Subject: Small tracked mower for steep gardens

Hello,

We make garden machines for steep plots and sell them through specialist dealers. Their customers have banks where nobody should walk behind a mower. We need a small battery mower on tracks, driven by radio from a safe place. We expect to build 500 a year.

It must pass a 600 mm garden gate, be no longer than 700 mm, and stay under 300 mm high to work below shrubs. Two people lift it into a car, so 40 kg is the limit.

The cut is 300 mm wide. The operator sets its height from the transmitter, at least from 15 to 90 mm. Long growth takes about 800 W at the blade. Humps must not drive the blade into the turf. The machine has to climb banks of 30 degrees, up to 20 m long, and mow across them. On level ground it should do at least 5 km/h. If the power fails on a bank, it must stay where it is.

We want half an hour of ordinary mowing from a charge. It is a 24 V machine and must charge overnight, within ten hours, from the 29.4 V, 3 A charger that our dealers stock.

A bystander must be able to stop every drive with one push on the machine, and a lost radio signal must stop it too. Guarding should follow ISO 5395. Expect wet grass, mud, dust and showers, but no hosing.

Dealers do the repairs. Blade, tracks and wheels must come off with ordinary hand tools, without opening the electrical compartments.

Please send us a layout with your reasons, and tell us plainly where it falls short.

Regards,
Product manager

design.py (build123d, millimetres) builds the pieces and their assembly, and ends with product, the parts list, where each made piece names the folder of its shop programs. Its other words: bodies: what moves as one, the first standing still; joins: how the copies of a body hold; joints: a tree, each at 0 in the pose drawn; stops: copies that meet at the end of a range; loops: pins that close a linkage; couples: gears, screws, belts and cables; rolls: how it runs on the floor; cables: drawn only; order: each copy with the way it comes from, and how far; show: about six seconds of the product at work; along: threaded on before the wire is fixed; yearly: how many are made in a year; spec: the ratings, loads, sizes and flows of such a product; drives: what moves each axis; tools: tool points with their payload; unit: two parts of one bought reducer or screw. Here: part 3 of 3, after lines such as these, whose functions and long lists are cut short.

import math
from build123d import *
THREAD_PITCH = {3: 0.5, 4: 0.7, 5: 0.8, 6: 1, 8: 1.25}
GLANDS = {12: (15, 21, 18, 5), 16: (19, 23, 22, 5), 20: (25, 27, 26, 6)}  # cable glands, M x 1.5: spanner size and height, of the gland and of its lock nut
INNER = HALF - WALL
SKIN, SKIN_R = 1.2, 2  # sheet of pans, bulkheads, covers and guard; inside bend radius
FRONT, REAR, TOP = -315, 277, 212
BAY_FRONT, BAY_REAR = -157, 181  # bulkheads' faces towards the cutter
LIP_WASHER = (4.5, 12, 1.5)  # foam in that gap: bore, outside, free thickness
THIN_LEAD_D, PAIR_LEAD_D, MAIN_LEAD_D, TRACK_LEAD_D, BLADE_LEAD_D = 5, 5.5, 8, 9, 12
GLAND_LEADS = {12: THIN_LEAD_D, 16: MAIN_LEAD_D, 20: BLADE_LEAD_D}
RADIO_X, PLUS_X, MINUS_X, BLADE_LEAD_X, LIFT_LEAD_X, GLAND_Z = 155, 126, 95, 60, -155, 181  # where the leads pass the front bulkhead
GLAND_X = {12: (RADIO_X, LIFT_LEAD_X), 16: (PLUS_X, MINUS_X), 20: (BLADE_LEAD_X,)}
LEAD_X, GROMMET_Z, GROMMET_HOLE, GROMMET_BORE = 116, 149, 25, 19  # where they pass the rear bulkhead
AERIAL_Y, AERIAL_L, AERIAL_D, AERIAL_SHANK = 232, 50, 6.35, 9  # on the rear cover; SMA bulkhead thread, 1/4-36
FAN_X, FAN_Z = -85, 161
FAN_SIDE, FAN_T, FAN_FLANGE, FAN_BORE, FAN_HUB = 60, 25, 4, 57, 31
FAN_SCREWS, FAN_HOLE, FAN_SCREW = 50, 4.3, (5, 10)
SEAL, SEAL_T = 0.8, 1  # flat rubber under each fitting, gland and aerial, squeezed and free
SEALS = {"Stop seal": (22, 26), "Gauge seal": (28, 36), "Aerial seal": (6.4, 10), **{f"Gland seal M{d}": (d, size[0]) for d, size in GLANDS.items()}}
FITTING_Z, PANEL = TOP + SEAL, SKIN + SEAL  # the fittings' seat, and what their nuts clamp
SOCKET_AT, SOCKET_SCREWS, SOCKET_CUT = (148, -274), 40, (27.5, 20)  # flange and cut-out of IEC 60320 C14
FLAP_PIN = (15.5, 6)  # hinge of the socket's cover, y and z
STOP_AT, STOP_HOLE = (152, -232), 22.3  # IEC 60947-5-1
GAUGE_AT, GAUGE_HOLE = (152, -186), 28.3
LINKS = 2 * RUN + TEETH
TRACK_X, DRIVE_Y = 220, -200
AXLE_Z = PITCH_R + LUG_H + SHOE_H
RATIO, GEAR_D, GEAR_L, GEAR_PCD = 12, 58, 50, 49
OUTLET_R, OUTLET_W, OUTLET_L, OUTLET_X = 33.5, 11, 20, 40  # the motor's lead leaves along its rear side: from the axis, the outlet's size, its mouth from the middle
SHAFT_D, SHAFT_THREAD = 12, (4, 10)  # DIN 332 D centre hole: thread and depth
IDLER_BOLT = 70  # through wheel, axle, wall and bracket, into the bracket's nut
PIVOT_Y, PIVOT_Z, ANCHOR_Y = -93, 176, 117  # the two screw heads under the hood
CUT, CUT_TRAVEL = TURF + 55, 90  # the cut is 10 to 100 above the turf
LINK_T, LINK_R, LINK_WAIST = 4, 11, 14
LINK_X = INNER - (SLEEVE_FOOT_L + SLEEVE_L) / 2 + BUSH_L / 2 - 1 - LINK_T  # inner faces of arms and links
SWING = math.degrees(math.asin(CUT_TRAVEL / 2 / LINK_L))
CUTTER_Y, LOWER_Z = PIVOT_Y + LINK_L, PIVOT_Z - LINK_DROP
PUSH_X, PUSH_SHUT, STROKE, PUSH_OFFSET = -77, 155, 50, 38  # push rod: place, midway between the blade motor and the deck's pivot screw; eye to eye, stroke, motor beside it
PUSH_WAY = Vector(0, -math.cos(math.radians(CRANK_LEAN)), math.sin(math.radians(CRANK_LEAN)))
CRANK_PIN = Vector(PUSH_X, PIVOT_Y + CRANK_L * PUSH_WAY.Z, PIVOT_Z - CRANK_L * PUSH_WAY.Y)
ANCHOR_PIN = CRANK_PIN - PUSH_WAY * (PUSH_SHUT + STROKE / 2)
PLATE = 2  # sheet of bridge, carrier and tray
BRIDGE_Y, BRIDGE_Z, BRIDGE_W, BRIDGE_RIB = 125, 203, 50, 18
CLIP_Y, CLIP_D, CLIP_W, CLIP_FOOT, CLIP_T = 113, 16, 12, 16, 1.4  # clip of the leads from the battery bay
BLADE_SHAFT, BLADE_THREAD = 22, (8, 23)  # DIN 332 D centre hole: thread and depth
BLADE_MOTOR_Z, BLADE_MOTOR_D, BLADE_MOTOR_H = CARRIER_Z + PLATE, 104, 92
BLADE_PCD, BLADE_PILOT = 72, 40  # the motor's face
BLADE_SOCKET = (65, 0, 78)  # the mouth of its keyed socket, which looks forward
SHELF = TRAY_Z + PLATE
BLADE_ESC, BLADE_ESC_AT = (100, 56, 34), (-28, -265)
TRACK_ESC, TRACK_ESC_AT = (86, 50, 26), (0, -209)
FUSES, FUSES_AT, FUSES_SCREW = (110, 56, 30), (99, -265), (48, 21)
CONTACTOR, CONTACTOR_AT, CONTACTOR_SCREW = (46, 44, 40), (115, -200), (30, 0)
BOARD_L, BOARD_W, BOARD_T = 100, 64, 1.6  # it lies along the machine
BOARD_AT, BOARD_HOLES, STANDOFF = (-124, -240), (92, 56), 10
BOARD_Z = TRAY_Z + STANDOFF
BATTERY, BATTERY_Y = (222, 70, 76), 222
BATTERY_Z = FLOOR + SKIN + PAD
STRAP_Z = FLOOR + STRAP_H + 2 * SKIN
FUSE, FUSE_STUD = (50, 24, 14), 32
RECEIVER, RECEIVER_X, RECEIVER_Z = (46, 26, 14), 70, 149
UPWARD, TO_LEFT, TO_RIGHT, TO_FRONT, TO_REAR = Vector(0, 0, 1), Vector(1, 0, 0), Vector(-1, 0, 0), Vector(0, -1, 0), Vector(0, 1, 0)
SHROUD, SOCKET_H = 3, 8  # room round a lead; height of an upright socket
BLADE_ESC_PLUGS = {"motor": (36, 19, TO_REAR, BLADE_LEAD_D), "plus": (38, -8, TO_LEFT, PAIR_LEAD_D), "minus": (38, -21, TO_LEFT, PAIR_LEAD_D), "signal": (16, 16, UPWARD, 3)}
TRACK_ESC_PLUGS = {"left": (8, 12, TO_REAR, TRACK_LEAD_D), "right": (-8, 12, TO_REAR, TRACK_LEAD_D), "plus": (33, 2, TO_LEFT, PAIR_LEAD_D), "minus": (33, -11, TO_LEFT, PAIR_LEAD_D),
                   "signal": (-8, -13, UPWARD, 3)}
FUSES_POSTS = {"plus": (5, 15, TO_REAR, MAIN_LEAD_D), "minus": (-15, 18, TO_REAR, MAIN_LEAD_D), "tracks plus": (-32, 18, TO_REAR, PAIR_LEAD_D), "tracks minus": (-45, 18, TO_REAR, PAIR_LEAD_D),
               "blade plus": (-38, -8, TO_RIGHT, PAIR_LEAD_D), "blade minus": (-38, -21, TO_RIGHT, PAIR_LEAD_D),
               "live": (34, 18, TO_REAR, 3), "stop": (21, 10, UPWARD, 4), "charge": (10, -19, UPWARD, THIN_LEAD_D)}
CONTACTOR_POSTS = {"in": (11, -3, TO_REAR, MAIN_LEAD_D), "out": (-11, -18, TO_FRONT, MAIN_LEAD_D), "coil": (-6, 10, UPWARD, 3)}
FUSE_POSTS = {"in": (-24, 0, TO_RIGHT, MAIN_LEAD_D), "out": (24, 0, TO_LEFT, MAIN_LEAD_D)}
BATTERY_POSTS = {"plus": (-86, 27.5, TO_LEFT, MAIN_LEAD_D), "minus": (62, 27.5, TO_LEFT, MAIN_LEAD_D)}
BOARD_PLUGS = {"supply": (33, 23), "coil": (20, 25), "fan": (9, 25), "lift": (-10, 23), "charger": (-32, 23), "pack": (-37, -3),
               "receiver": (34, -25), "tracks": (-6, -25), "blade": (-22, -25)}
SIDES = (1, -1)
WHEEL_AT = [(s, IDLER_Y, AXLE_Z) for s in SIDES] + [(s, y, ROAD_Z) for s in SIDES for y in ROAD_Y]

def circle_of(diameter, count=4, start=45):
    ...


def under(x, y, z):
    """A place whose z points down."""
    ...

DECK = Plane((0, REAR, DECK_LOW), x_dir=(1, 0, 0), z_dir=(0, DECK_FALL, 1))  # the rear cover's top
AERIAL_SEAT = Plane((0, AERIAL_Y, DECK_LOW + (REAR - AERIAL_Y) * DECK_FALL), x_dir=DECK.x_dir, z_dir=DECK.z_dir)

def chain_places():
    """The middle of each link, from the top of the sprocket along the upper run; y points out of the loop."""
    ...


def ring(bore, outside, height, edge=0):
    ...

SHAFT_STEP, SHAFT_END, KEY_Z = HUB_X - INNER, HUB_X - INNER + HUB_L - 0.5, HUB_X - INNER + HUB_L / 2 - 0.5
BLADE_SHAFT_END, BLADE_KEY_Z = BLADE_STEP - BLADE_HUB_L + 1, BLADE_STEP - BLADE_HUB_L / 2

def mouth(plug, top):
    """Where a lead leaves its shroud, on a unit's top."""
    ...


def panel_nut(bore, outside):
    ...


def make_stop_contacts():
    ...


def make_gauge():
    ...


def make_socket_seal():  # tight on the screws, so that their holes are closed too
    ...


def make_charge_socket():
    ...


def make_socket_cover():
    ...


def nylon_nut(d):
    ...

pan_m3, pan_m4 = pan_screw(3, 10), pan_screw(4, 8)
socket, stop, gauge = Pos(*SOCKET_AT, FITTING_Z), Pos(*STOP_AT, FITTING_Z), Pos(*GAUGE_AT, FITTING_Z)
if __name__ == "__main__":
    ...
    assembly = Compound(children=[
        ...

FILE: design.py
        stop * make_stop_contacts(),  # Stop contacts-1
        gauge * make_gauge(),  # Gauge-1
        gauge * under(0, 0, 0) * ring(*SEALS["Gauge seal"], SEAL_T),  # Gauge seal-1
        gauge * panel_nut(28, 35),  # Gauge nut-1
        socket * make_charge_socket(),  # Charge socket-1
        socket * Pos(0, 0, -SEAL_T) * make_socket_seal(),  # Socket seal-1
        socket * make_socket_cover(),  # Socket cover-1
        *[socket * Pos(s * SOCKET_SCREWS / 2, 0, 3) * pan_m3 for s in SIDES],  # Socket screw
        *[socket * under(s * SOCKET_SCREWS / 2, 0, -PANEL) * Rot(0, 0, 30) * nylon_nut(3) for s in SIDES],  # Lock nut M3
    ])


# ---------------------------------------------------------------- product
def made(material, finish, **more):
    return {"material": material, "finish": finish, **more}


def bought(name, material=None, finish=None, grams=None, **more):
    given = {"bought": name, "material": material, "finish": finish, "grams": grams, **more}
    return {key: value for key, value in given.items() if value is not None}


def thread(d, start, end, male=False, pitch=None):
    return {"male": male, "d": d, "pitch": pitch or THREAD_PITCH[d], "from": list(start), "to": list(end)}


def copies(piece, first, last=None):
    return [f"{piece}-{k}" for k in range(first, (last or first) + 1)]


ORANGE, BLACK, ZINC = "#f4571f paint", "black paint", "zinc steel"
GEARMOTOR = "brushless planetary gearbox motor 24 V 180 W, 12:1, 262 rpm, with Hall sensors, thermistor and 1 N m spring brake"
BLADE_MOTOR = "brushless mower motor 24 V 800 W, 3800 rpm, IP54, with Hall sensors, thermistor and a sealed keyed socket"
ACTUATOR = "electric linear actuator 24 V, 500 N, 5 mm/s, stroke 50, self-locking, push-only, with end switches"
CHAIN = f"roller chain 10B-1, {LINKS} pitches, riveted endless, with straight side plates and ISO 606 K1 attachments on both sides of each outer link"
SEALED_BEARING = "sealed ball bearing 6001-2RS, 12 x 28 x 8"
STOP = "emergency stop button 22 mm, 40 mm head, twist release, 2 NC, 10 A"
SOCKET = "DC charging socket 60 V 10 A, T-pattern pins, on a C14 flange, with sprung cover"
FAN = "axial fan 60 x 60 x 25, 24 V, 38 m3/h"
AERIAL = "stub aerial 2.4 GHz on an SMA bulkhead mount"
GAUGE = "round battery gauge 24 V, 28 mm, with test button"
GLAND_KINDS = [(d, f"nylon gland M{d} x 1.5, IP68, closed on a lead of {GLAND_LEADS[d]} mm", grams) for d, grams in ((12, 3.9), (16, 6.4), (20, 12.8))]
LOCKED = ", with locking patch"

# Side walls, bulkheads, bridge, lid, rear cover and hood are brushed before they are coated: their cut edges are broken by 0.2 to 0.3, which isn't drawn
MADE = {
    "Side wall": made("structural steel S355", ORANGE),
    "Front pan": made("mild steel S235", ORANGE),
    "Rear pan": made("mild steel S235", ORANGE),
    "Front bulkhead": made("mild steel S235", ORANGE),
    "Rear bulkhead": made("mild steel S235", ORANGE),
    "Lid": made("mild steel S235", ORANGE),
    "Rear cover": made("mild steel S235", ORANGE),
    "Hood": made("structural steel S355", ORANGE),
    "Lid gasket": made("foam", "black foam"),
    "Socket seal": made("rubber EPDM", "black rubber"),
    "Shoe": made("structural steel S355", BLACK),
    "Drive housing": made("aluminium 6061-T6", "black anodised aluminium"),
    "Sprocket hub": made("steel C45", ZINC),
    "Hub washer": made("structural steel S355", ZINC),
    "Sprocket": made("wear steel 450 HB", BLACK),
    "Stub axle": made("steel C45", ZINC),
    "Idler axle": made("steel C45", ZINC),
    "Idler": made("PA6-GF30", "black plastic"),
    "Road wheel": made("PA6-GF30", "black plastic"),
    "Bearing spacer": made("free-cutting steel 11SMnPb30", ZINC),
    "Tension bracket": made("mild steel S235", ZINC),
    "Tension lug": made("mild steel S235", ORANGE),
    "Cross rod": made("aluminium 6061-T6", "black anodised aluminium"),
    "Rocker tube": made("mild steel S235", BLACK),
    "Lift arm": made("mild steel S235", BLACK),
    "Lift crank": made("mild steel S235", BLACK),
    "Lower link": made("mild steel S235", BLACK),
    "Pivot sleeve": made("steel C45", ZINC),
    "Bridge": made("mild steel S235", ORANGE),
    "Anchor lug": made("mild steel S235", ORANGE),
    "Carrier": made("mild steel S235", BLACK),
    "Guard top": made("mild steel S235", BLACK),
    "Guard skirt": made("mild steel S235", BLACK),
    "Guard rim": made("mild steel S235", BLACK),
    "Blade hub": made("steel C45", ZINC),
    "Blade": made("alloy steel 42CrMo4", BLACK),
    "Tray": made("aluminium 5052-H32", "aluminium"),
    "Tray lug": made("mild steel S235", ORANGE),
    "Control board": made("FR4", "green"),
    "Battery pad": made("foam", "black foam"),
    "Battery strap": made("galvanised steel DX51D", ZINC),
}
BOUGHT = {
    "Chain": bought(CHAIN, "steel", "blackened steel", 1430),
    "Rivet": bought("RIVET 5x3.1", finish="blackened steel"),
    "Gearbox": bought(GEARMOTOR, "steel", "blackened steel", 400, threads=[thread(5, (x, y, 0), (x, y, -12)) for x, y in circle_of(GEAR_PCD, start=0)]),
    "Gearbox output": bought(GEARMOTOR, "steel", "steel", 270, threads=[thread(SHAFT_THREAD[0], (0, 0, SHAFT_END), (0, 0, SHAFT_END - SHAFT_THREAD[1]))]),
    "Track motor": bought(GEARMOTOR, "aluminium", BLACK, 215),
    "Track stator": bought(GEARMOTOR, "copper and electrical steel", "copper", 540),
    "Track rotor": bought(GEARMOTOR, "steel", "steel", 300),
    "Track brake": bought(GEARMOTOR, "steel", ZINC, 300),
    "Drive bearing inner": bought("BEARING 6002"),
    "Drive bearing outer": bought("BEARING 6002"),
    "Wheel bearing inner": bought(SEALED_BEARING, "bearing steel", "steel", 7),
    "Wheel bearing outer": bought(SEALED_BEARING, "bearing steel", "steel", 15),
    "Lip seal": bought("rotary shaft seal 15 x 32 x 7, type AS, nbr", "rubber NBR", "black rubber", 7),
    "Sprocket key": bought("parallel key DIN6885 A 4 x 4 x 20, steel C45", "steel C45", "steel", 2.4),
    "Blade key": bought("parallel key DIN6885 A 6 x 6 x 14, steel C45", "steel C45", "steel", 3.6),
    "Rocker bush": bought("flanged plain bush 14 x 16 x 12, flange 22, plastic", "filled pa6 with solid lubricant", "dark grey plastic", 1.1),
    "Link bush": bought("flanged plain bush 10 x 12 x 7, flange 18, plastic", "filled pa6 with solid lubricant", "dark grey plastic", 0.56),
    "Push rod housing": bought(ACTUATOR, "aluminium and zinc", "dark grey paint", 400),
    "Push rod motor": bought(ACTUATOR, "steel", BLACK, 270),
    "Push rod": bought(ACTUATOR, "aluminium", "aluminium", 120),
    "Clevis pin": bought("grooved clevis pin 6 x 33, grip 30, zinc-plated", "free-cutting steel", ZINC, 8),
    "E-clip": bought("DIN6799 5"),
    "Idler bolt": bought(f"hexagon flange bolt M8 x {IDLER_BOLT}, 8.8, zinc-plated" + LOCKED, "steel 8.8", ZINC, 33, threads=[thread(8, (0, 0, 22 - IDLER_BOLT), (0, 0, -IDLER_BOLT), True)]),
    "Bracket nut": bought("hexagon nut M8, 13 x 6.8, bare weldable steel", "mild steel", ZINC, 5.2, threads=[thread(8, (0, 0, 0), (0, 0, 6.8))]),  # plated with its bracket
    "Blade motor": bought(BLADE_MOTOR, "aluminium", BLACK, 535, threads=[thread(6, (x, y, 0), (x, y, 12)) for x, y in circle_of(BLADE_PCD)]),
    "Blade stator": bought(BLADE_MOTOR, "copper and electrical steel", "copper", 1050),
    "Blade rotor": bought(BLADE_MOTOR, "steel", "steel", 700, threads=[thread(BLADE_THREAD[0], (0, 0, BLADE_SHAFT_END), (0, 0, BLADE_SHAFT_END + BLADE_THREAD[1]))]),
    "Blade pin": bought("grooved pin 5 x 10, round head, steel, ISO 8746", "mild steel", ZINC, 2.4),
    "Blade washer": bought("dished spring washer for mower blades, 8.4 x 30 x 2", "spring steel", ZINC, 10),  # drawn flat, as tightened
    "Blade bolt": bought("ISO4017 M8x25"),
    "Blade controller": bought("brushless motor controller 24 V 60 A, which brakes the motor when signal or supply is lost", "aluminium", "aluminium", 320),
    "Track controller": bought("dual brushless motor controller 24 V, 2 x 20 A, with two brake outputs that drop at any fault, and a ready output", "aluminium", "aluminium", 200),
    "Fuse block": bought("covered fuse block 32 V 150 A with negative bus, MIDI fuses 60 and 50 A, blade fuses 7.5 and 5 A", "pa6", "black plastic", 220),
    "Contactor": bought("DC contactor 150 A, coil 24 V 4 W", "pa6", "black plastic", 160),
    "Main fuse": bought("MIDI fuse 125 A 32 V in a splash-proof holder", "pa6", "black plastic", 40),
    "Fan frame": bought(FAN, "pbt, glass-filled", "black plastic", 37.7),
    "Fan rotor": bought(FAN, "pbt, glass-filled, on a steel ring magnet", "dark grey plastic", 26),
    "Fan filter": bought("fan filter grille 60 mm, with foam mat", "ABS", "black plastic", 10),
    "Fan screw": bought("self-tapping fan screw 5 x 10, zinc steel", "steel", ZINC, 1.8, threads=[thread(FAN_SCREW[0], (0, 0, 0), (0, 0, -FAN_SCREW[1]), True, -1.6)]),
    "Receiver": bought("waterproof radio receiver 2.4 GHz, 6 channels, 5 V, with failsafe", "ABS", "black plastic", 18),
    "Aerial": bought(AERIAL, "TPE", "black plastic", 6, threads=[thread(AERIAL_D, (0, 0, -AERIAL_SHANK), (0, 0, 0), True, 0.706)]),
    "Aerial nut": bought(AERIAL, "brass", "brass", 0.4, threads=[thread(AERIAL_D, (0, 0, 0), (0, 0, 2), pitch=0.706)]),
    "Battery": bought("lithium-ion battery 24 V 20 Ah, 7S4P of 25 A cells, in a sealed case, with 100 A protection board and thermistor", "lithium-ion cells", "blue plastic", 2500),
    "Stop body": bought(STOP, "pa6", "#c81e32 plastic", 12, threads=[thread(22, (0, 0, -13), (0, 0, 0), True, 1.5)]),
    "Stop head": bought(STOP, "pa6", "#e02a40 plastic", 14),
    "Stop nut": bought(STOP, "pa6", "grey plastic", 4, threads=[thread(22, (0, 0, -PANEL - 6), (0, 0, -PANEL), pitch=1.5)]),
    "Stop contacts": bought(STOP, "pa6", "grey plastic", 28),
    "Gauge": bought(GAUGE, "ABS", "black plastic", 18, threads=[thread(28, (0, 0, -22), (0, 0, 0), True, 1.5)]),
    "Gauge nut": bought(GAUGE, "pa6", "black plastic", 3, threads=[thread(28, (0, 0, -PANEL - 6), (0, 0, -PANEL), pitch=1.5)]),
    "Charge socket": bought(SOCKET, "pa6", "black plastic", 13),
    "Socket cover": bought(SOCKET, "pa6", "black plastic", 3),
    **{f"Gland M{d}": bought(name, "pa6", "black plastic", grams, threads=[thread(d, (0, 0, -GLANDS[d][3] - 2), (0, 0, 0), True, 1.5)]) for d, name, grams in GLAND_KINDS},
    **{f"Gland nut M{d}": bought(name, "pa6", "black plastic", 1.2, threads=[thread(d, (0, 0, 0), (0, 0, GLANDS[d][3]), pitch=1.5)]) for d, name, grams in GLAND_KINDS},
    **{piece: bought(f"flat sealing washer {bore} x {outside} x {SEAL_T}, EPDM", "rubber EPDM", "black rubber") for piece, (bore, outside) in SEALS.items()},
    "Lip washer": bought("self-adhesive foam washer {} x {} x {}".format(*LIP_WASHER), "foam", "black foam"),
    "Grommet": bought(f"push-in rubber grommet for a {GROMMET_HOLE} mm hole, bore {GROMMET_BORE}, 1.2 mm panel", "rubber", "black rubber", 3),
    "Cable clip": bought("nylon P-clip 16 mm, 12 wide, M5, black", "pa6", "black plastic", 1.6, flexible=True),
    "Shim M8": bought("shim ring 8 x 14 x 0.5, steel, DIN 988", "steel", "steel", 0.4),
    "Shim M5": bought("shim ring 5 x 10 x 0.5, steel, DIN 988", "steel", "steel", 0.2),
    "Flange screw": bought("flanged button head hex socket screw ISO 7380-2 M8x16, black zinc" + LOCKED, "steel 10.9", "blackened steel", 11, threads=[thread(8, (0, 0, 0), (0, 0, -16), True)]),
    "End washer": bought("large or penny washer ISO7093 M6, 18 x 1.6, zinc steel", "steel", ZINC, 2.8),
    **{name: bought("ISO7045 M4x8" + LOCKED, finish="stainless steel") for name in ("Cover screw", "Hood screw")},
    **{name: bought("ISO7045 M3x10" + LOCKED, finish="stainless steel") for name in ("Socket screw", "Board screw")},
    **{name: bought(size + ", black zinc" + LOCKED) for name, size in {
        "Lip screw": "ISO7380 M4x8", "Hub screw": "ISO7380 M4x12", "Button screw M4": "ISO7380 M4x8", "Button screw M5": "ISO7380 M5x8", "Button screw M6": "ISO7380 M6x12",
        "Gearbox screw": "ISO4762 M5x16", "Cap screw M6": "ISO4762 M6x14"}.items()},
    **{name: bought(size) for name, size in {
        "Clinch nut M4": "CLINCH M4", "Clinch nut M5": "CLINCH M5", "Clinch nut M6": "CLINCH M6", "Stud": "STUD M4x12", "Standoff": "STANDOFF M3x10",
        "Clamp screw": "ISO7380 M5x12, black zinc", "Deck pivot": "ISO7380 M6x30, black zinc", "Wall pivot": "ISO7380 M6x30, black zinc", "Tension bolt": "ISO4017 M8x35" + LOCKED, "Tension washer": "ISO7089 M8",
        **{f"Lock nut M{d}": f"ISO10511 M{d}" for d in (3, 4, 5, 6, 8)}}.items()},
}

WHEEL_NAMES = ["left idler", "right idler", *[f"{side} road wheel {k}" for side in ("left", "right") for k in (1, 2, 3)]]
WHEEL_COPIES = copies("Idler", 1, 2) + copies("Road wheel", 1, 6)
TRACKS = [(1, "left", 1), (2, "right", -1)]  # copy number, name, side
SHOES = LINKS // 2
X, Y, Z = [1, 0, 0], [0, 1, 0], [0, 0, 1]


def rivets(shoe):
    return copies("Rivet", 2 * shoe - 1, 2 * shoe)


BODIES = {
    "frame": ["Side wall-1"],
    **{f"{side} sprocket": [f"{piece}-{k}" for piece in ("Gearbox output", "Drive bearing inner", "Sprocket key", "Sprocket hub", "Sprocket", "Hub washer", "Hub screw")]
       + copies("Cap screw M6", 5 + 4 * k, 8 + 4 * k) for k, side, s in TRACKS},
    **{f"{side} rotor": [f"Track rotor-{k}"] for k, side, s in TRACKS},
    **{name: [copy, *copies("Wheel bearing outer", 2 * k + 1, 2 * k + 2)] for k, (name, copy) in enumerate(zip(WHEEL_NAMES, WHEEL_COPIES))},
    "rocker": ["Rocker tube-1", "Clevis pin-2", "E-clip-2", *[c for piece in ("Rocker bush", "Lift arm", "Lift crank", "Link bush") for c in copies(piece, 1, 2)]],
    **{f"{side} link": [f"Lower link-{k}", f"Link bush-{2 + k}", f"Link bush-{4 + k}"] for k, side, s in TRACKS},
    "deck": ["Carrier-1", "Guard top-1", "Guard skirt-1", "Guard rim-1", "Blade motor-1", "Blade stator-1", *copies("Clinch nut M5", 3, 4), *copies("Button screw M5", 3, 4),
             *copies("Button screw M6", 7, 10), *copies("End washer", 7, 10), *[c for piece in ("Pivot sleeve", "Deck pivot", "Lock nut M6") for c in copies(piece, 1, 4)]],
    "blade": ["Blade rotor-1", "Blade key-1", "Blade hub-1", "Blade-1", "Blade washer-1", "Blade bolt-1", *copies("Blade pin", 1, 2)],
    "actuator": ["Push rod housing-1", "Push rod motor-1"],
    "push rod": ["Push rod-1"],
    "stop head": ["Stop head-1"],
    "socket cover": ["Socket cover-1"],
}

PRESS_SEATS = {"Clinch nut M4": ["Front pan-1"] * 2 + ["Rear pan-1"] * 2 + ["Front bulkhead-1"] * 2 + ["Rear bulkhead-1"] * 2 + ["Side wall-1"] * 2 + ["Side wall-2"] * 2
             + copies("Tray lug", 1, 4) + ["Tray-1"] * 8,
             "Clinch nut M5": ["Bridge-1"] * 2 + ["Carrier-1"] * 2, "Clinch nut M6": ["Side wall-1"] * 4 + ["Side wall-2"] * 4,
             "Stud": ["Rear pan-1"] * 2 + ["Battery strap-1"] * 2, "Standoff": ["Tray-1"] * 4,
             "Link bush": copies("Lift arm", 1, 2) + copies("Lower link", 1, 2) * 2, "Rocker bush": ["Rocker tube-1"] * 2, "Blade pin": ["Blade hub-1"] * 2,
             "Lip seal": copies("Drive housing", 1, 2),
             "Wheel bearing outer": [c for c in WHEEL_COPIES for _ in range(2)]}

JOINS = [
    # MIG stitch welds; the seams of the front bay are closed between them with seam sealer, which isn't drawn
    *[[f"{panel}-1", wall, "weld"] for panel in ("Front pan", "Rear pan", "Front bulkhead", "Rear bulkhead") for wall in copies("Side wall", 1, 2)],
    ["Front pan-1", "Front bulkhead-1", "weld"], ["Rear pan-1", "Rear bulkhead-1", "weld"], ["Guard skirt-1", "Guard top-1", "weld"], ["Guard rim-1", "Guard skirt-1", "weld"],
    *[[c, "Rocker tube-1", "weld"] for c in copies("Lift arm", 1, 2) + copies("Lift crank", 1, 2)],
    *[[f"Bracket nut-{n}", f"Tension bracket-{k}", "weld"] for k in (1, 2) for n in (k, k + 2)],
    *[[c, "Bridge-1", "weld"] for c in copies("Anchor lug", 1, 2)], *[[c, f"Side wall-{k}", "weld"] for k in (1, 2) for c in copies("Tension lug", k) + copies("Tray lug", 2 * k - 1, 2 * k)],
    # nuts, studs and standoffs are self-clinching: the sheet flows into their groove and knurl, which aren't drawn
    *[[f"{piece}-{k + 1}", seat, "press"] for piece, seats in PRESS_SEATS.items() for k, seat in enumerate(seats)],
    # solid rivets, upset against the chain's lugs
    *[[rivet, f"Chain-{k}", "stake"] for k, side, s in TRACKS for rivet in copies("Rivet", (k - 1) * LINKS + 1, k * LINKS)],
    # retaining compound, so that no pressing force goes through the gearbox; the outer ring floats in the housing
    *[[f"Drive bearing inner-{k}", f"Gearbox output-{k}", "glue"] for k, side, s in TRACKS],
    # flange sealant, which keeps the wet out of the front bay; the screws carry the load
    *[[f"{piece}-{k}", f"Drive housing-{k}", "glue"] for piece in ("Side wall", "Gearbox") for k, side, s in TRACKS],
    # self-adhesive foam and tape
    ["Lid gasket-1", "Lid-1", "glue"], ["Battery pad-1", "Rear pan-1", "glue"], ["Battery pad-2", "Battery strap-1", "glue"], ["Receiver-1", "Rear pan-1", "glue"],
    *[[washer, cover, "glue"] for washer, cover in zip(copies("Lip washer", 1, 4), ["Lid-1"] * 2 + ["Rear cover-1"] * 2)],
]


def hinge(name, on, moves, at, axis=X, **more):
    return {"name": name, "type": "hinge", "on": on, "moves": moves, "at": list(at), "axis": axis, **more}


def push_travel(angle):
    """How far the push rod is out of its middle when the rocker has turned by this angle."""
    pivot = Vector(PUSH_X, PIVOT_Y, PIVOT_Z)
    return (pivot + (CRANK_PIN - pivot).rotate(Axis.X, angle) - ANCHOR_PIN).length - PUSH_SHUT - STROKE / 2


JOINTS = [
    *[hinge(f"{side} track", "frame", f"{side} sprocket", (s * TRACK_X, DRIVE_Y, AXLE_Z)) for k, side, s in TRACKS],
    *[hinge(f"{side} rotor", "frame", f"{side} rotor", (s * (INNER - GEAR_L), DRIVE_Y, AXLE_Z)) for k, side, s in TRACKS],
    *[hinge(name, "frame", name, (s * TRACK_X, y, z)) for name, (s, y, z) in zip(WHEEL_NAMES, WHEEL_AT)],
    hinge("actuator swing", "frame", "actuator", ANCHOR_PIN),
    {"name": "lift", "type": "slide", "on": "actuator", "moves": "push rod", "at": list(CRANK_PIN), "axis": list(PUSH_WAY), "range": [round(push_travel(a), 2) for a in (-SWING, SWING)]},
    hinge("rocker", "frame", "rocker", (0, PIVOT_Y, PIVOT_Z)),
    hinge("deck", "rocker", "deck", (0, CUTTER_Y, PIVOT_Z)),
    *[hinge(f"{side} link", "frame", f"{side} link", (s * (LINK_X + LINK_T / 2), PIVOT_Y, LOWER_Z)) for k, side, s in TRACKS],
    hinge("blade", "deck", "blade", (0, CUTTER_Y, CUT), [0, 0, -1]),
    {"name": "stop", "type": "slide", "on": "frame", "moves": "stop head", "at": [*STOP_AT, FITTING_Z], "axis": [0, 0, -1], "range": [0, 4.2], "holds_by": ["Stop body-1", "Stop head-1"]},
    # A hand holds the cover open, and the unit's own spring shuts it
    hinge("socket cover", "frame", "socket cover", (SOCKET_AT[0], SOCKET_AT[1] + FLAP_PIN[0], FITTING_Z + FLAP_PIN[1]), [-1, 0, 0], range=[0, 100], holds_by="hand"),
]


def put(what, way=None, travel=40):
    step = {"put": [what] if isinstance(what, str) else what}
    return {**step, "from": list(way), "travel": travel} if way is not None else step


def back(way):
    return [-v for v in way]


def group(name, *steps):
    return {"group": name, "steps": list(steps)}


def with_inserts(panel, way, inserts, *more):
    """A panel gets its clinch nuts and studs on the press, before it is welded in."""
    return group(panel.lower(), put(panel), put(inserts, way, 10), *more)


def drive_steps(k, side, s):
    # The plug goes through the wall first, and the lead lies along the brake and passes in the wall's notch
    out, one = [s, 0, 0], lambda piece: f"{piece}-{k}"
    return [group(f"{side} drive", put([one(p) for p in ("Gearbox", "Gearbox output", "Track motor", "Track stator", "Track rotor", "Track brake")]),
                  put(one("Drive housing"), out, 60), put(copies("Gearbox screw", 4 * k - 3, 4 * k), out), put([one("Drive bearing inner"), one("Drive bearing outer")], out, 60), put(one("Lip seal"), out, 50)),
            put(f"@{side} drive", out, 190), put(copies("Cap screw M6", 4 * k - 3, 4 * k), out)]


def sprocket_steps(k, side, s):
    out = [s, 0, 0]
    return [put(f"Sprocket key-{k}", Y, 10), put(f"Sprocket hub-{k}", out), put(f"Sprocket-{k}", out), put(copies("Cap screw M6", 5 + 4 * k, 8 + 4 * k), out),
            put(f"Hub washer-{k}", out), put(f"Hub screw-{k}", out)]


def wheel_steps(k, name, s):
    out, bearing = [s, 0, 0], lambda n: [f"Wheel bearing inner-{n}", f"Wheel bearing outer-{n}"]
    wheel = group(name, put(WHEEL_COPIES[k - 1]), put(bearing(2 * k - 1), back(out), 20), put(f"Bearing spacer-{k}", out, 25), put(bearing(2 * k), out, 20))
    if k <= 2:  # an idler
        bracket = group(f"{name} bracket", put(f"Tension bracket-{k}"), put(f"Bracket nut-{k}", back(out), 15), put(f"Bracket nut-{k + 2}", back(Y), 15))
        return [wheel, put(f"Idler axle-{k}", out, 20), bracket, put(f"@{name} bracket", back(out), 20), put(f"@{name}", out), put(f"Idler bolt-{k}", out, 75)]
    return [wheel, put(f"Stub axle-{k - 2}", out, 20), put(f"Flange screw-{k - 2}", back(out), 25),
            put(f"@{name}", out), put(f"End washer-{k - 2}", out), put(f"Button screw M6-{k - 2}", out)]


def track_steps(k):
    # The shoes are riveted to the endless chain on the bench. With the idler slack, the track is hung over it with the sprocket in its loop, and the sprocket is slid onto its hub;
    rows = {}
    for n, link in enumerate(chain_places()[::2], (k - 1) * SHOES + 1):
        out = link.y_axis.direction
        rows.setdefault((0, round(out.X, 4), round(out.Y, 4)), []).append(n)
    steps = [step for out, row in rows.items() for step in (put([f"Shoe-{n}" for n in row], out, 15), put([r for n in row for r in rivets(n)], out, 15))]
    return [{"put": [f"Chain-{k}"], "in_place": "wound"}, *steps]


def both_sides(piece, first=1, count=1, inward=False, travel=25):
    """Copies that go in from outside, or from inside, on the left and then on the right."""
    return [put(copies(piece, first + (k - 1) * count, first + k * count - 1), [-s if inward else s, 0, 0], travel) for k, side, s in TRACKS]


ORDER = [
    *[with_inserts(f"Tray lug-{k}", back(Z), f"Clinch nut M4-{12 + k}") for k in (1, 2, 3, 4)],
    *[with_inserts(f"Side wall-{k}", [-s, 0, 0], copies("Clinch nut M4", 7 + 2 * k, 8 + 2 * k) + copies("Clinch nut M6", 4 * k - 3, 4 * k),
                   *[put(lug, [-s, 0, 0]) for lug in (f"Tension lug-{k}", f"@tray lug-{2 * k - 1}", f"@tray lug-{2 * k}")]) for k, side, s in TRACKS],
    with_inserts("Front pan-1", Y, copies("Clinch nut M4", 1, 2)), with_inserts("Rear pan-1", back(Y), copies("Clinch nut M4", 3, 4), put(copies("Stud", 1, 2), back(Z), 20)),
    with_inserts("Front bulkhead-1", back(Y), copies("Clinch nut M4", 5, 6)), with_inserts("Rear bulkhead-1", Y, copies("Clinch nut M4", 7, 8)),
    put("@side wall-2"), *[put(f"@{panel}-1", X) for panel in ("front bulkhead", "rear bulkhead", "front pan", "rear pan", "side wall")],
    put("Grommet-1", back(Y), 15),
    *[step for k, (name, (s, y, z)) in enumerate(zip(WHEEL_NAMES, WHEEL_AT), 1) for step in wheel_steps(k, name, s)],
    # The tension bolts are a setting and are never drawn home: they take up the tracks to 6 mm of sag, and the idlers' bolts are then tightened from outside
    put(copies("Tension washer", 1, 2), Y), put(copies("Tension bolt", 1, 2), Y),
    *[step for track in TRACKS for step in drive_steps(*track)],

    group("guard", put("Guard top-1"), put("Guard skirt-1", back(Z)), put("Guard rim-1", back(Z))),
    group("rocker", put("Rocker tube-1"), put("Lift crank-1", back(X), 110), put("Lift crank-2", back(X), 90), *both_sides("Lift arm"),
          *both_sides("Rocker bush"), *both_sides("Link bush"), *both_sides("Pivot sleeve", inward=True), put("Cross rod-1", X, 360)),
    *[group(f"{side} link", put(f"Lower link-{k}"), put([f"Link bush-{2 + k}", f"Link bush-{4 + k}"], [s, 0, 0], 15),
            put(f"Pivot sleeve-{2 + k}", [-s, 0, 0], 15), put(f"Pivot sleeve-{4 + k}", [s, 0, 0], 15)) for k, side, s in TRACKS],
    group("cutter", put("Carrier-1"), put(copies("Clinch nut M5", 3, 4), Z, 10), put("@guard", back(Z), 20), put(copies("Button screw M5", 3, 4), back(Z)),
          put(["Blade motor-1", "Blade stator-1", "Blade rotor-1"], Z, 60), put(copies("Button screw M6", 7, 10), back(Z)), put("Blade key-1", X, 10),
          put("@rocker", Z, 60), *[put(f"@{side} link", [s, 0, 0], 15) for k, side, s in TRACKS],
          # the deck is set level in a jig before the pivots' nuts are tightened
          *[step for first in (1, 3) for step in both_sides("End washer", 6 + first) + both_sides("Deck pivot", first, travel=35) + both_sides("Lock nut M6", first, inward=True)]),
    put("@cutter", Z, 180), put(copies("Shim M8", 1, 2), Z), *both_sides("Flange screw", 7),
    *both_sides("Wall pivot", travel=35), *both_sides("End washer", 11, inward=True, travel=15), *both_sides("Lock nut M6", 5, inward=True, travel=15),
    group("bridge", put("Bridge-1"), *both_sides("Clinch nut M5", inward=True, travel=10), put(copies("Anchor lug", 1, 2), back(Z), 20),
          put("Cable clip-1", back(Z), 20), put("Clamp screw-1", Z, 20), put("Lock nut M5-1", back(Z), 20)),
    put("@bridge", Z, 100), put(copies("Shim M8", 3, 4), back(Y), 25), put(copies("Shim M5", 1, 2), Y, 20),
    *both_sides("Flange screw", 9), *both_sides("Lock nut M8", 1, inward=True), *both_sides("Button screw M5"),
    {"put": ["Push rod housing-1", "Push rod motor-1", "Push rod-1"], "path": [[0, -8, 0], [0, 0, 90]]},
    put(copies("Clevis pin", 1, 2), X), put(copies("E-clip", 1, 2), Z, 15),

    *[put([c for d, places in GLAND_X.items() for c in copies(f"{piece} M{d}", 1, len(places))], way, 15) for piece, way in (("Gland seal", Y), ("Gland", Y), ("Gland nut", back(Y)))],
    # The track motors' leads are stood up against the bulkhead; the tray goes down in front of them, and they are plugged in from above
    group("electrics", put("Tray-1"), put(copies("Clinch nut M4", 17, 24) + copies("Standoff", 1, 4), back(Z), 15),
          put(["Blade controller-1", "Track controller-1", "Fuse block-1", "Contactor-1", "Control board-1"], Z), put(copies("Button screw M4", 5, 12) + copies("Board screw", 1, 4), Z, 50)),
    put("@electrics", Z, 110), put(copies("Button screw M4", 1, 4), Z),
    {"put": ["Fan frame-1", "Fan rotor-1"], "path": [[0, 0, 14], [0, -12, 0], [0, 0, 80]]}, put("Fan filter-1", Y, 20), put(copies("Fan screw", 1, 4), Y, 20),

    *[step for k, side, s in TRACKS for step in sprocket_steps(k, side, s) + track_steps(k)],
    put("Receiver-1", back(Y), 20), put("Battery pad-1", Z, 150), put("Battery-1", Z, 150),
    group("strap", put("Battery strap-1"), put(copies("Stud", 3, 4), back(Z), 20), put("Battery pad-2", back(Z), 90), put("Main fuse-1", Z), put(copies("Lock nut M4", 3, 4), Z)),
    put("@strap", Z, 150), put(copies("Lock nut M4", 1, 2), Z),
    group("rear cover", put("Rear cover-1"), put("Aerial seal-1", DECK.z_dir, 15), put("Aerial-1", DECK.z_dir, 15), put("Aerial nut-1", -DECK.z_dir, 15), put(copies("Lip washer", 3, 4), Y, 15)),
    put("@rear cover", Z), put(copies("Cover screw", 3, 4), Y, 15), put(copies("Lip screw", 3, 4), back(Y), 12),
    group("lid", put("Lid-1"), put(["Socket seal-1", "Stop seal-1", "Gauge seal-1"], Z), put(["Charge socket-1", "Socket cover-1"], Z), put(copies("Socket screw", 1, 2), Z), put(copies("Lock nut M3", 1, 2), back(Z)),
          put(["Stop body-1", "Stop head-1"], Z), put("Stop nut-1", back(Z)), put("Stop contacts-1", back(Z)), put("Gauge-1", Z), put("Gauge nut-1", back(Z)), put("Lid gasket-1", back(Z), 50),
          put(copies("Lip washer", 1, 2), back(Y), 5)),
    put("@lid", Z, 60), put(copies("Cover screw", 1, 2), back(Y), 15), put(copies("Lip screw", 1, 2), Y, 12),
    group("blade hub", put("Blade hub-1"), put(copies("Blade pin", 1, 2), Z, 30)),
    put("@blade hub", back(Z)), put("Blade-1", back(Z)), put("Blade washer-1", back(Z)), put("Blade bolt-1", back(Z)),
    put("Hood-1", Z, 90), *both_sides("Hood screw", 1, 2),
]


def lead(d, colour, *route, end_on="frame"):
    """A lead through the corners of its route, each rounded to a radius of 3.2 diameters."""
    points = [Vector(p) for p in route]
    ways = [(b - a).normalized() for a, b in zip(points, points[1:])]
    through = [("frame", points[0], ways[0])]
    for corner, before, after in zip(points[1:], ways, ways[1:]):
        reach = 3.2 * d * math.tan(math.radians(before.get_angle(after) / 2))
        through += [("frame", corner - before * reach, before), ("frame", corner + after * reach, after)]
    through.append((end_on, points[-1], ways[-1]))
    return {"d": d, "finish": f"{colour} rubber", "through": [[body, [round(v, 2) for v in at], [round(v, 3) for v in way]] for body, at, way in through]}


def terminals(at, top, plugs):
    return {name: Vector(*at) + mouth(plug, top) for name, plug in plugs.items()}


def level(point, z):
    return Vector(point.X, point.Y, z)


def jumper(d, colour, start, end, z):
    """A lead that leaves one terminal upright, crosses at a height, and enters the other upright."""
    return lead(d, colour, start, level(start, z), level(end, z), end)


def step_over(start, end, way):
    """An S from one place to another, both passed in the same direction."""
    run, side = (end - start).dot(way), end - start - way * (end - start).dot(way)
    reach = (run ** 2 + side.length ** 2) / (4 * run)
    return [start + way * reach, end - way * reach]


def hop(d, colour, start, end, way):
    """A lead between two terminals that face each other."""
    return lead(d, colour, start, *step_over(start, end, way), end)


AT_BATTERY, AT_FUSE = terminals((0, BATTERY_Y), BATTERY_Z + BATTERY[2], BATTERY_POSTS), terminals((0, BATTERY_Y), STRAP_Z + FUSE[2], FUSE_POSTS)
AT_BLOCK, AT_CONTACTOR = terminals(FUSES_AT, SHELF + FUSES[2], FUSES_POSTS), terminals(CONTACTOR_AT, SHELF + CONTACTOR[2], CONTACTOR_POSTS)
AT_BLADE, AT_TRACKS = terminals(BLADE_ESC_AT, SHELF + BLADE_ESC[2], BLADE_ESC_PLUGS), terminals(TRACK_ESC_AT, SHELF + TRACK_ESC[2], TRACK_ESC_PLUGS)
AT_BOARD = {name: Vector(BOARD_AT[0] - y, BOARD_AT[1] + x, BOARD_Z + BOARD_T + 7) for name, (x, y) in BOARD_PLUGS.items()}
AT_STOP = {name: Vector(*STOP_AT, FITTING_Z) + at for name, at in {"in": (-9.85, -12, -36), "board": (-9.85, 4, -25), "gauge": (5, 17, -36)}.items()}
AT_RECEIVER = {name: Vector(RECEIVER_X + s * RECEIVER[0] / 2, REAR - 2 * SKIN - RECEIVER[2] / 2, RECEIVER_Z) for name, s in (("board", 1), ("aerial", -1))}
AT_SOCKET, AT_GAUGE = Vector(SOCKET_AT[0], SOCKET_AT[1] + 2, FITTING_Z - 22), Vector(AT_STOP["gauge"].X, GAUGE_AT[1] - 10, FITTING_Z - 22)
AT_FAN, AT_AERIAL = Vector(FAN_X - FAN_SIDE / 2, BAY_FRONT - SKIN - FAN_T + 1.5, FAN_Z), AERIAL_SEAT.origin + DECK.z_dir * (SEAL - AERIAL_SHANK)
PUSH_GLAND = ANCHOR_PIN + PUSH_WAY * 108 - Vector(PUSH_OFFSET, 0, 0)
CLIP_Z = BRIDGE_Z - PLATE - CLIP_T - CLIP_D / 2


def main_run(side, up, gland_x):
    """From the rear grommet through the clip on the bridge and over the rocker to a gland; side and up are the lead's place in the bundle."""
    x, lag = LEAD_X + side, 0.75 * up
    return [(x, BAY_REAR - 26 + lag, GROMMET_Z + up), (x, CLIP_Y + 29 + lag, CLIP_Z + up), (x, CUTTER_Y - 35, CLIP_Z + up), (gland_x, PIVOT_Y + 2, PIVOT_Z + 20), (gland_x, BAY_FRONT + 33, GLAND_Z)]


def inside(x):
    """The inner end of a gland."""
    return Vector(x, BAY_FRONT - 8, GLAND_Z)


# The blade's lead bows over the rocker, long enough for both ends of the lift
BLADE_LEAD = lead(BLADE_LEAD_D, "black", AT_BLADE["motor"], *step_over(AT_BLADE["motor"], inside(BLADE_LEAD_X), TO_REAR), (BLADE_LEAD_X, BAY_FRONT + 44, GLAND_Z), (BLADE_LEAD_X + 1, PIVOT_Y - 3, GLAND_Z + 18))
BLADE_LEAD["through"] += [["rocker", [BLADE_LEAD_X + 2, PIVOT_Y + 30, GLAND_Z + 31], Y], ["deck", list(Vector(0, CUTTER_Y, BLADE_MOTOR_Z) + BLADE_SOCKET), Y]]

# Rails
#   Battery, 24 V (21 to 29.4), 100 A: pack -> 125 A fuse -> contactor (150 A) -> fuse block, 16 mm2. All drives at their peak take 98 A, at their rating 69 A from a flat pack.
#   Blade, 55 A peak and 45 A rated: 60 A fuse -> blade controller, 6 mm2. Tracks, 40 A peak and 22 A rated: 50 A fuse -> track controller, 6 mm2.
#   Control, 24 V, 3 A: 5 A fuse ahead of the contactor -> stop button, both poles -> control board and gauge. The stop drops the contactor, and with it the brakes, and the lift; it is also the main switch.
#   Charging, 29.4 V, 3 A: socket -> blocking diode on the board -> 7.5 A fuse -> pack. The socket's pins are dead, and a charger's voltage holds the contactor off.
#   No two of the board's plugs are alike: supply JST VH, pack XT30, charger Mini-Fit, lift Micro-Fit, fan KK, blade JST PH; coil, receiver and tracks JST XH of 2, 3 and 4 pins.
#   Logic, 5 V, 1 A: converter on the control board -> microcontroller and receiver.
#   The board's firmware (mixing, failsafe, tilt cut-out, no restart of the blade after a stop) is not part of this design
# Loads
#   Blade motor, with Hall sensors and thermistor: blade controller, 3 x 4 mm2 and 6 signal cores, unplugged at the motor.
#   Track motors, 20 A peak each, with Hall sensors, thermistor and a brake of 0.33 A: track controller, 3 x 1.5 mm2 and 8 small cores each.
#     It lifts the brakes only while it drives, so a blown fuse or a fault applies them; its ready line has the board stop the blade.
#   Contactor coil, 0.17 A: low-side switch on the board, 2 x 0.5 mm2. Fan, 0.08 A: control rail, two wires. It carries 160 W out of the front bay at a rise of 18 K.
#   Push rod, 1.5 A, with its own end switches: H-bridge on the board, 2 x 0.75 mm2.
#   Receiver: 5 V and the board's serial input, 3 screened cores; a coaxial lead to its aerial. Controllers: servo pulses from the board.
# A cable with several cores is drawn as one, and those of the lid and the rear cover without the 150 mm of slack that lets these be laid aside
CABLES = [
    hop(MAIN_LEAD_D, "red", AT_BATTERY["plus"], AT_FUSE["in"], TO_LEFT),
    lead(MAIN_LEAD_D, "red", AT_FUSE["out"], (45, BATTERY_Y, AT_FUSE["out"].Z), (LEAD_X, BATTERY_Y, GROMMET_Z + 4), *main_run(0, 4, PLUS_X),
         *step_over(inside(PLUS_X), AT_CONTACTOR["in"], TO_FRONT), AT_CONTACTOR["in"]),
    lead(MAIN_LEAD_D, "black", AT_BATTERY["minus"], (72, AT_BATTERY["minus"].Y, AT_BATTERY["minus"].Z), (LEAD_X, AT_BATTERY["minus"].Y, GROMMET_Z - 4), *main_run(0, -4, MINUS_X),
         *step_over(inside(MINUS_X), AT_BLOCK["minus"], TO_FRONT), AT_BLOCK["minus"]),
    hop(MAIN_LEAD_D, "red", AT_CONTACTOR["out"], AT_BLOCK["plus"], TO_FRONT),
    hop(3, "red", AT_CONTACTOR["in"] + TO_FRONT * (MAIN_LEAD_D + 2 * SHROUD), AT_BLOCK["live"], TO_FRONT),
    *[hop(PAIR_LEAD_D, colour, AT_BLOCK[f"blade {pole}"], AT_BLADE[pole], TO_RIGHT) for pole, colour in (("plus", "red"), ("minus", "black"))],
    *[lead(PAIR_LEAD_D, colour, AT_BLOCK[f"tracks {pole}"], AT_BLOCK[f"tracks {pole}"] + (0, 3, 0), (AT_BLOCK[f"tracks {pole}"].X, AT_TRACKS[pole].Y, AT_TRACKS[pole].Z), AT_TRACKS[pole])
      for pole, colour in (("plus", "red"), ("minus", "black"))],
    BLADE_LEAD,
    *[lead(TRACK_LEAD_D, "black", (s * OUTLET_X, DRIVE_Y + OUTLET_R, AXLE_Z), *[(AT_TRACKS[side].X, DRIVE_Y + OUTLET_R, z) for z in (AXLE_Z, AT_TRACKS[side].Z)], AT_TRACKS[side]) for k, side, s in TRACKS],
    jumper(THIN_LEAD_D, "black", AT_SOCKET, AT_BOARD["charger"], 174),
    jumper(THIN_LEAD_D, "black", AT_BOARD["pack"], AT_BLOCK["charge"], 180),
    lead(4, "black", AT_BLOCK["stop"], level(AT_BLOCK["stop"], AT_STOP["in"].Z), AT_STOP["in"]),
    lead(4, "black", AT_STOP["board"], AT_STOP["board"] + TO_RIGHT * 20, level(AT_BOARD["supply"], AT_STOP["board"].Z), AT_BOARD["supply"]),
    lead(3, "black", AT_STOP["gauge"], level(AT_GAUGE, AT_STOP["gauge"].Z), AT_GAUGE),
    lead(THIN_LEAD_D, "black", AT_BOARD["lift"], level(AT_BOARD["lift"], GLAND_Z), (LIFT_LEAD_X, AT_BOARD["coil"].Y, GLAND_Z), (LIFT_LEAD_X, BAY_FRONT + 32, GLAND_Z),
         PUSH_GLAND + PUSH_WAY * 45, PUSH_GLAND, end_on="actuator"),
    jumper(3, "blue", AT_BOARD["coil"], AT_CONTACTOR["coil"], 195),
    *[lead(1.4, colour, AT_BOARD["fan"] + pin, level(AT_BOARD["fan"] + pin, FAN_Z + pin.Y), AT_FAN + (-12, 0, pin.Y), AT_FAN + (0, 0, pin.Y))
      for colour, pin in (("red", TO_FRONT * 1.25), ("black", TO_REAR * 1.25))],
    jumper(3, "grey", AT_BOARD["tracks"], AT_TRACKS["signal"], 170),
    jumper(3, "grey", AT_BOARD["blade"], AT_BLADE["signal"], 176),
    lead(THIN_LEAD_D, "grey", AT_RECEIVER["board"], (LEAD_X + 5.3, AT_RECEIVER["board"].Y, GROMMET_Z), *main_run(5.3, 0, RADIO_X), (RADIO_X, BAY_FRONT - 25, GLAND_Z),
         (MINUS_X, BAY_FRONT - 22, 202), level(AT_BOARD["receiver"], 202), AT_BOARD["receiver"]),
    lead(1.8, "grey", AT_RECEIVER["aerial"], AT_RECEIVER["aerial"] + TO_RIGHT * 12, AT_AERIAL - DECK.z_dir * 7, AT_AERIAL),
]

product = {
    "name": "Tracked remote slope mower",
    "yearly": 500,
    "pieces": {**{name: {"folder": name.lower().replace(" ", "_"), **entry} for name, entry in MADE.items()}, **BOUGHT},
    "bodies": BODIES,
    "joins": JOINS,
    "joints": JOINTS,
    "stops": [{"joint": "stop", "at": 4.2, "between": ["Stop head-1", "Stop body-1"]}],
    "loops": [{"between": ["push rod", "rocker"], "at": list(CRANK_PIN), "axis": X},
              *[{"between": [f"{side} link", "deck"], "at": [s * (LINK_X + LINK_T / 2), CUTTER_Y, LOWER_Z], "axis": X} for k, side, s in TRACKS]],
    "couples": [*[{"follows": f"{side} rotor", "drive": f"{side} track", "ratio": RATIO, "between": [f"Track rotor-{k}", f"Gearbox output-{k}"], "unit": True} for k, side, s in TRACKS],
                *[{"follows": name, "drive": f"{side} track", "between": [copy, f"Sprocket-{k}"], "belt": f"Chain-{k}"}
                  for k, side, s in TRACKS for name, copy in zip(WHEEL_NAMES, WHEEL_COPIES) if name.startswith(side)]],
    "rolls": {"along": [0, -1, 0], "wheels": [[f"{side} track", f"Sprocket-{k}"] for k, side, s in TRACKS]},
    # Tracks: 180 W at 3150 rpm through 12:1 at 90 %; a climb of 30 degrees on turf asks 5.8 N m at 29 kg, but 6.6 at 33 kg. 262 rpm on 24 teeth of 15.875 is 6 km/h.
    "drives": [*[{"joint": f"{side} track", "by": [f"Gearbox-{k}", f"Gearbox output-{k}"], "rated": 5.9, "peak": 13, "speed": 1575, "brake": True} for k, side, s in TRACKS],
               {"joint": "lift", "by": ["Push rod housing-1", "Push rod-1"], "rated": 500, "peak": 500, "speed": 5, "brake": True},
               # Blade: 800 W at 3800 rpm, 60 m/s at the tip. It has no holding brake; its controller stops it.
               {"joint": "blade", "by": ["Blade stator-1", "Blade rotor-1"], "rated": 2, "peak": 2.4, "speed": 22800, "brake": False}],
    "tools": [{"on": "Blade-1", "at": [0, CUTTER_Y, CUT], "payload_kg": 0}],
    "cables": CABLES,
    "order": ORDER,
    "show": [{"move": {"lift": 24}, "seconds": 1}, {"move": {"lift": -20, "blade": 1080}, "seconds": 1.5},
             {"move": {"roll": 400, "blade": 5400}, "seconds": 2.5, "steady": True}, {"move": {"lift": 0, "blade": 6120}, "seconds": 1}],
    # Loads, beside the machine's own weight: both runs of a track at peak torque, and the push rod stalled.
    "spec": {"size": [510, 630, 260], "grams": 29000, "volts": 24, "watts": 800,
             "loads": [{"on": "Idler-1", "newtons": 600, "way": back(Y)}, {"joint": "left track", "newton_metres": 13}, {"joint": "lift", "newtons": 500}]},
}
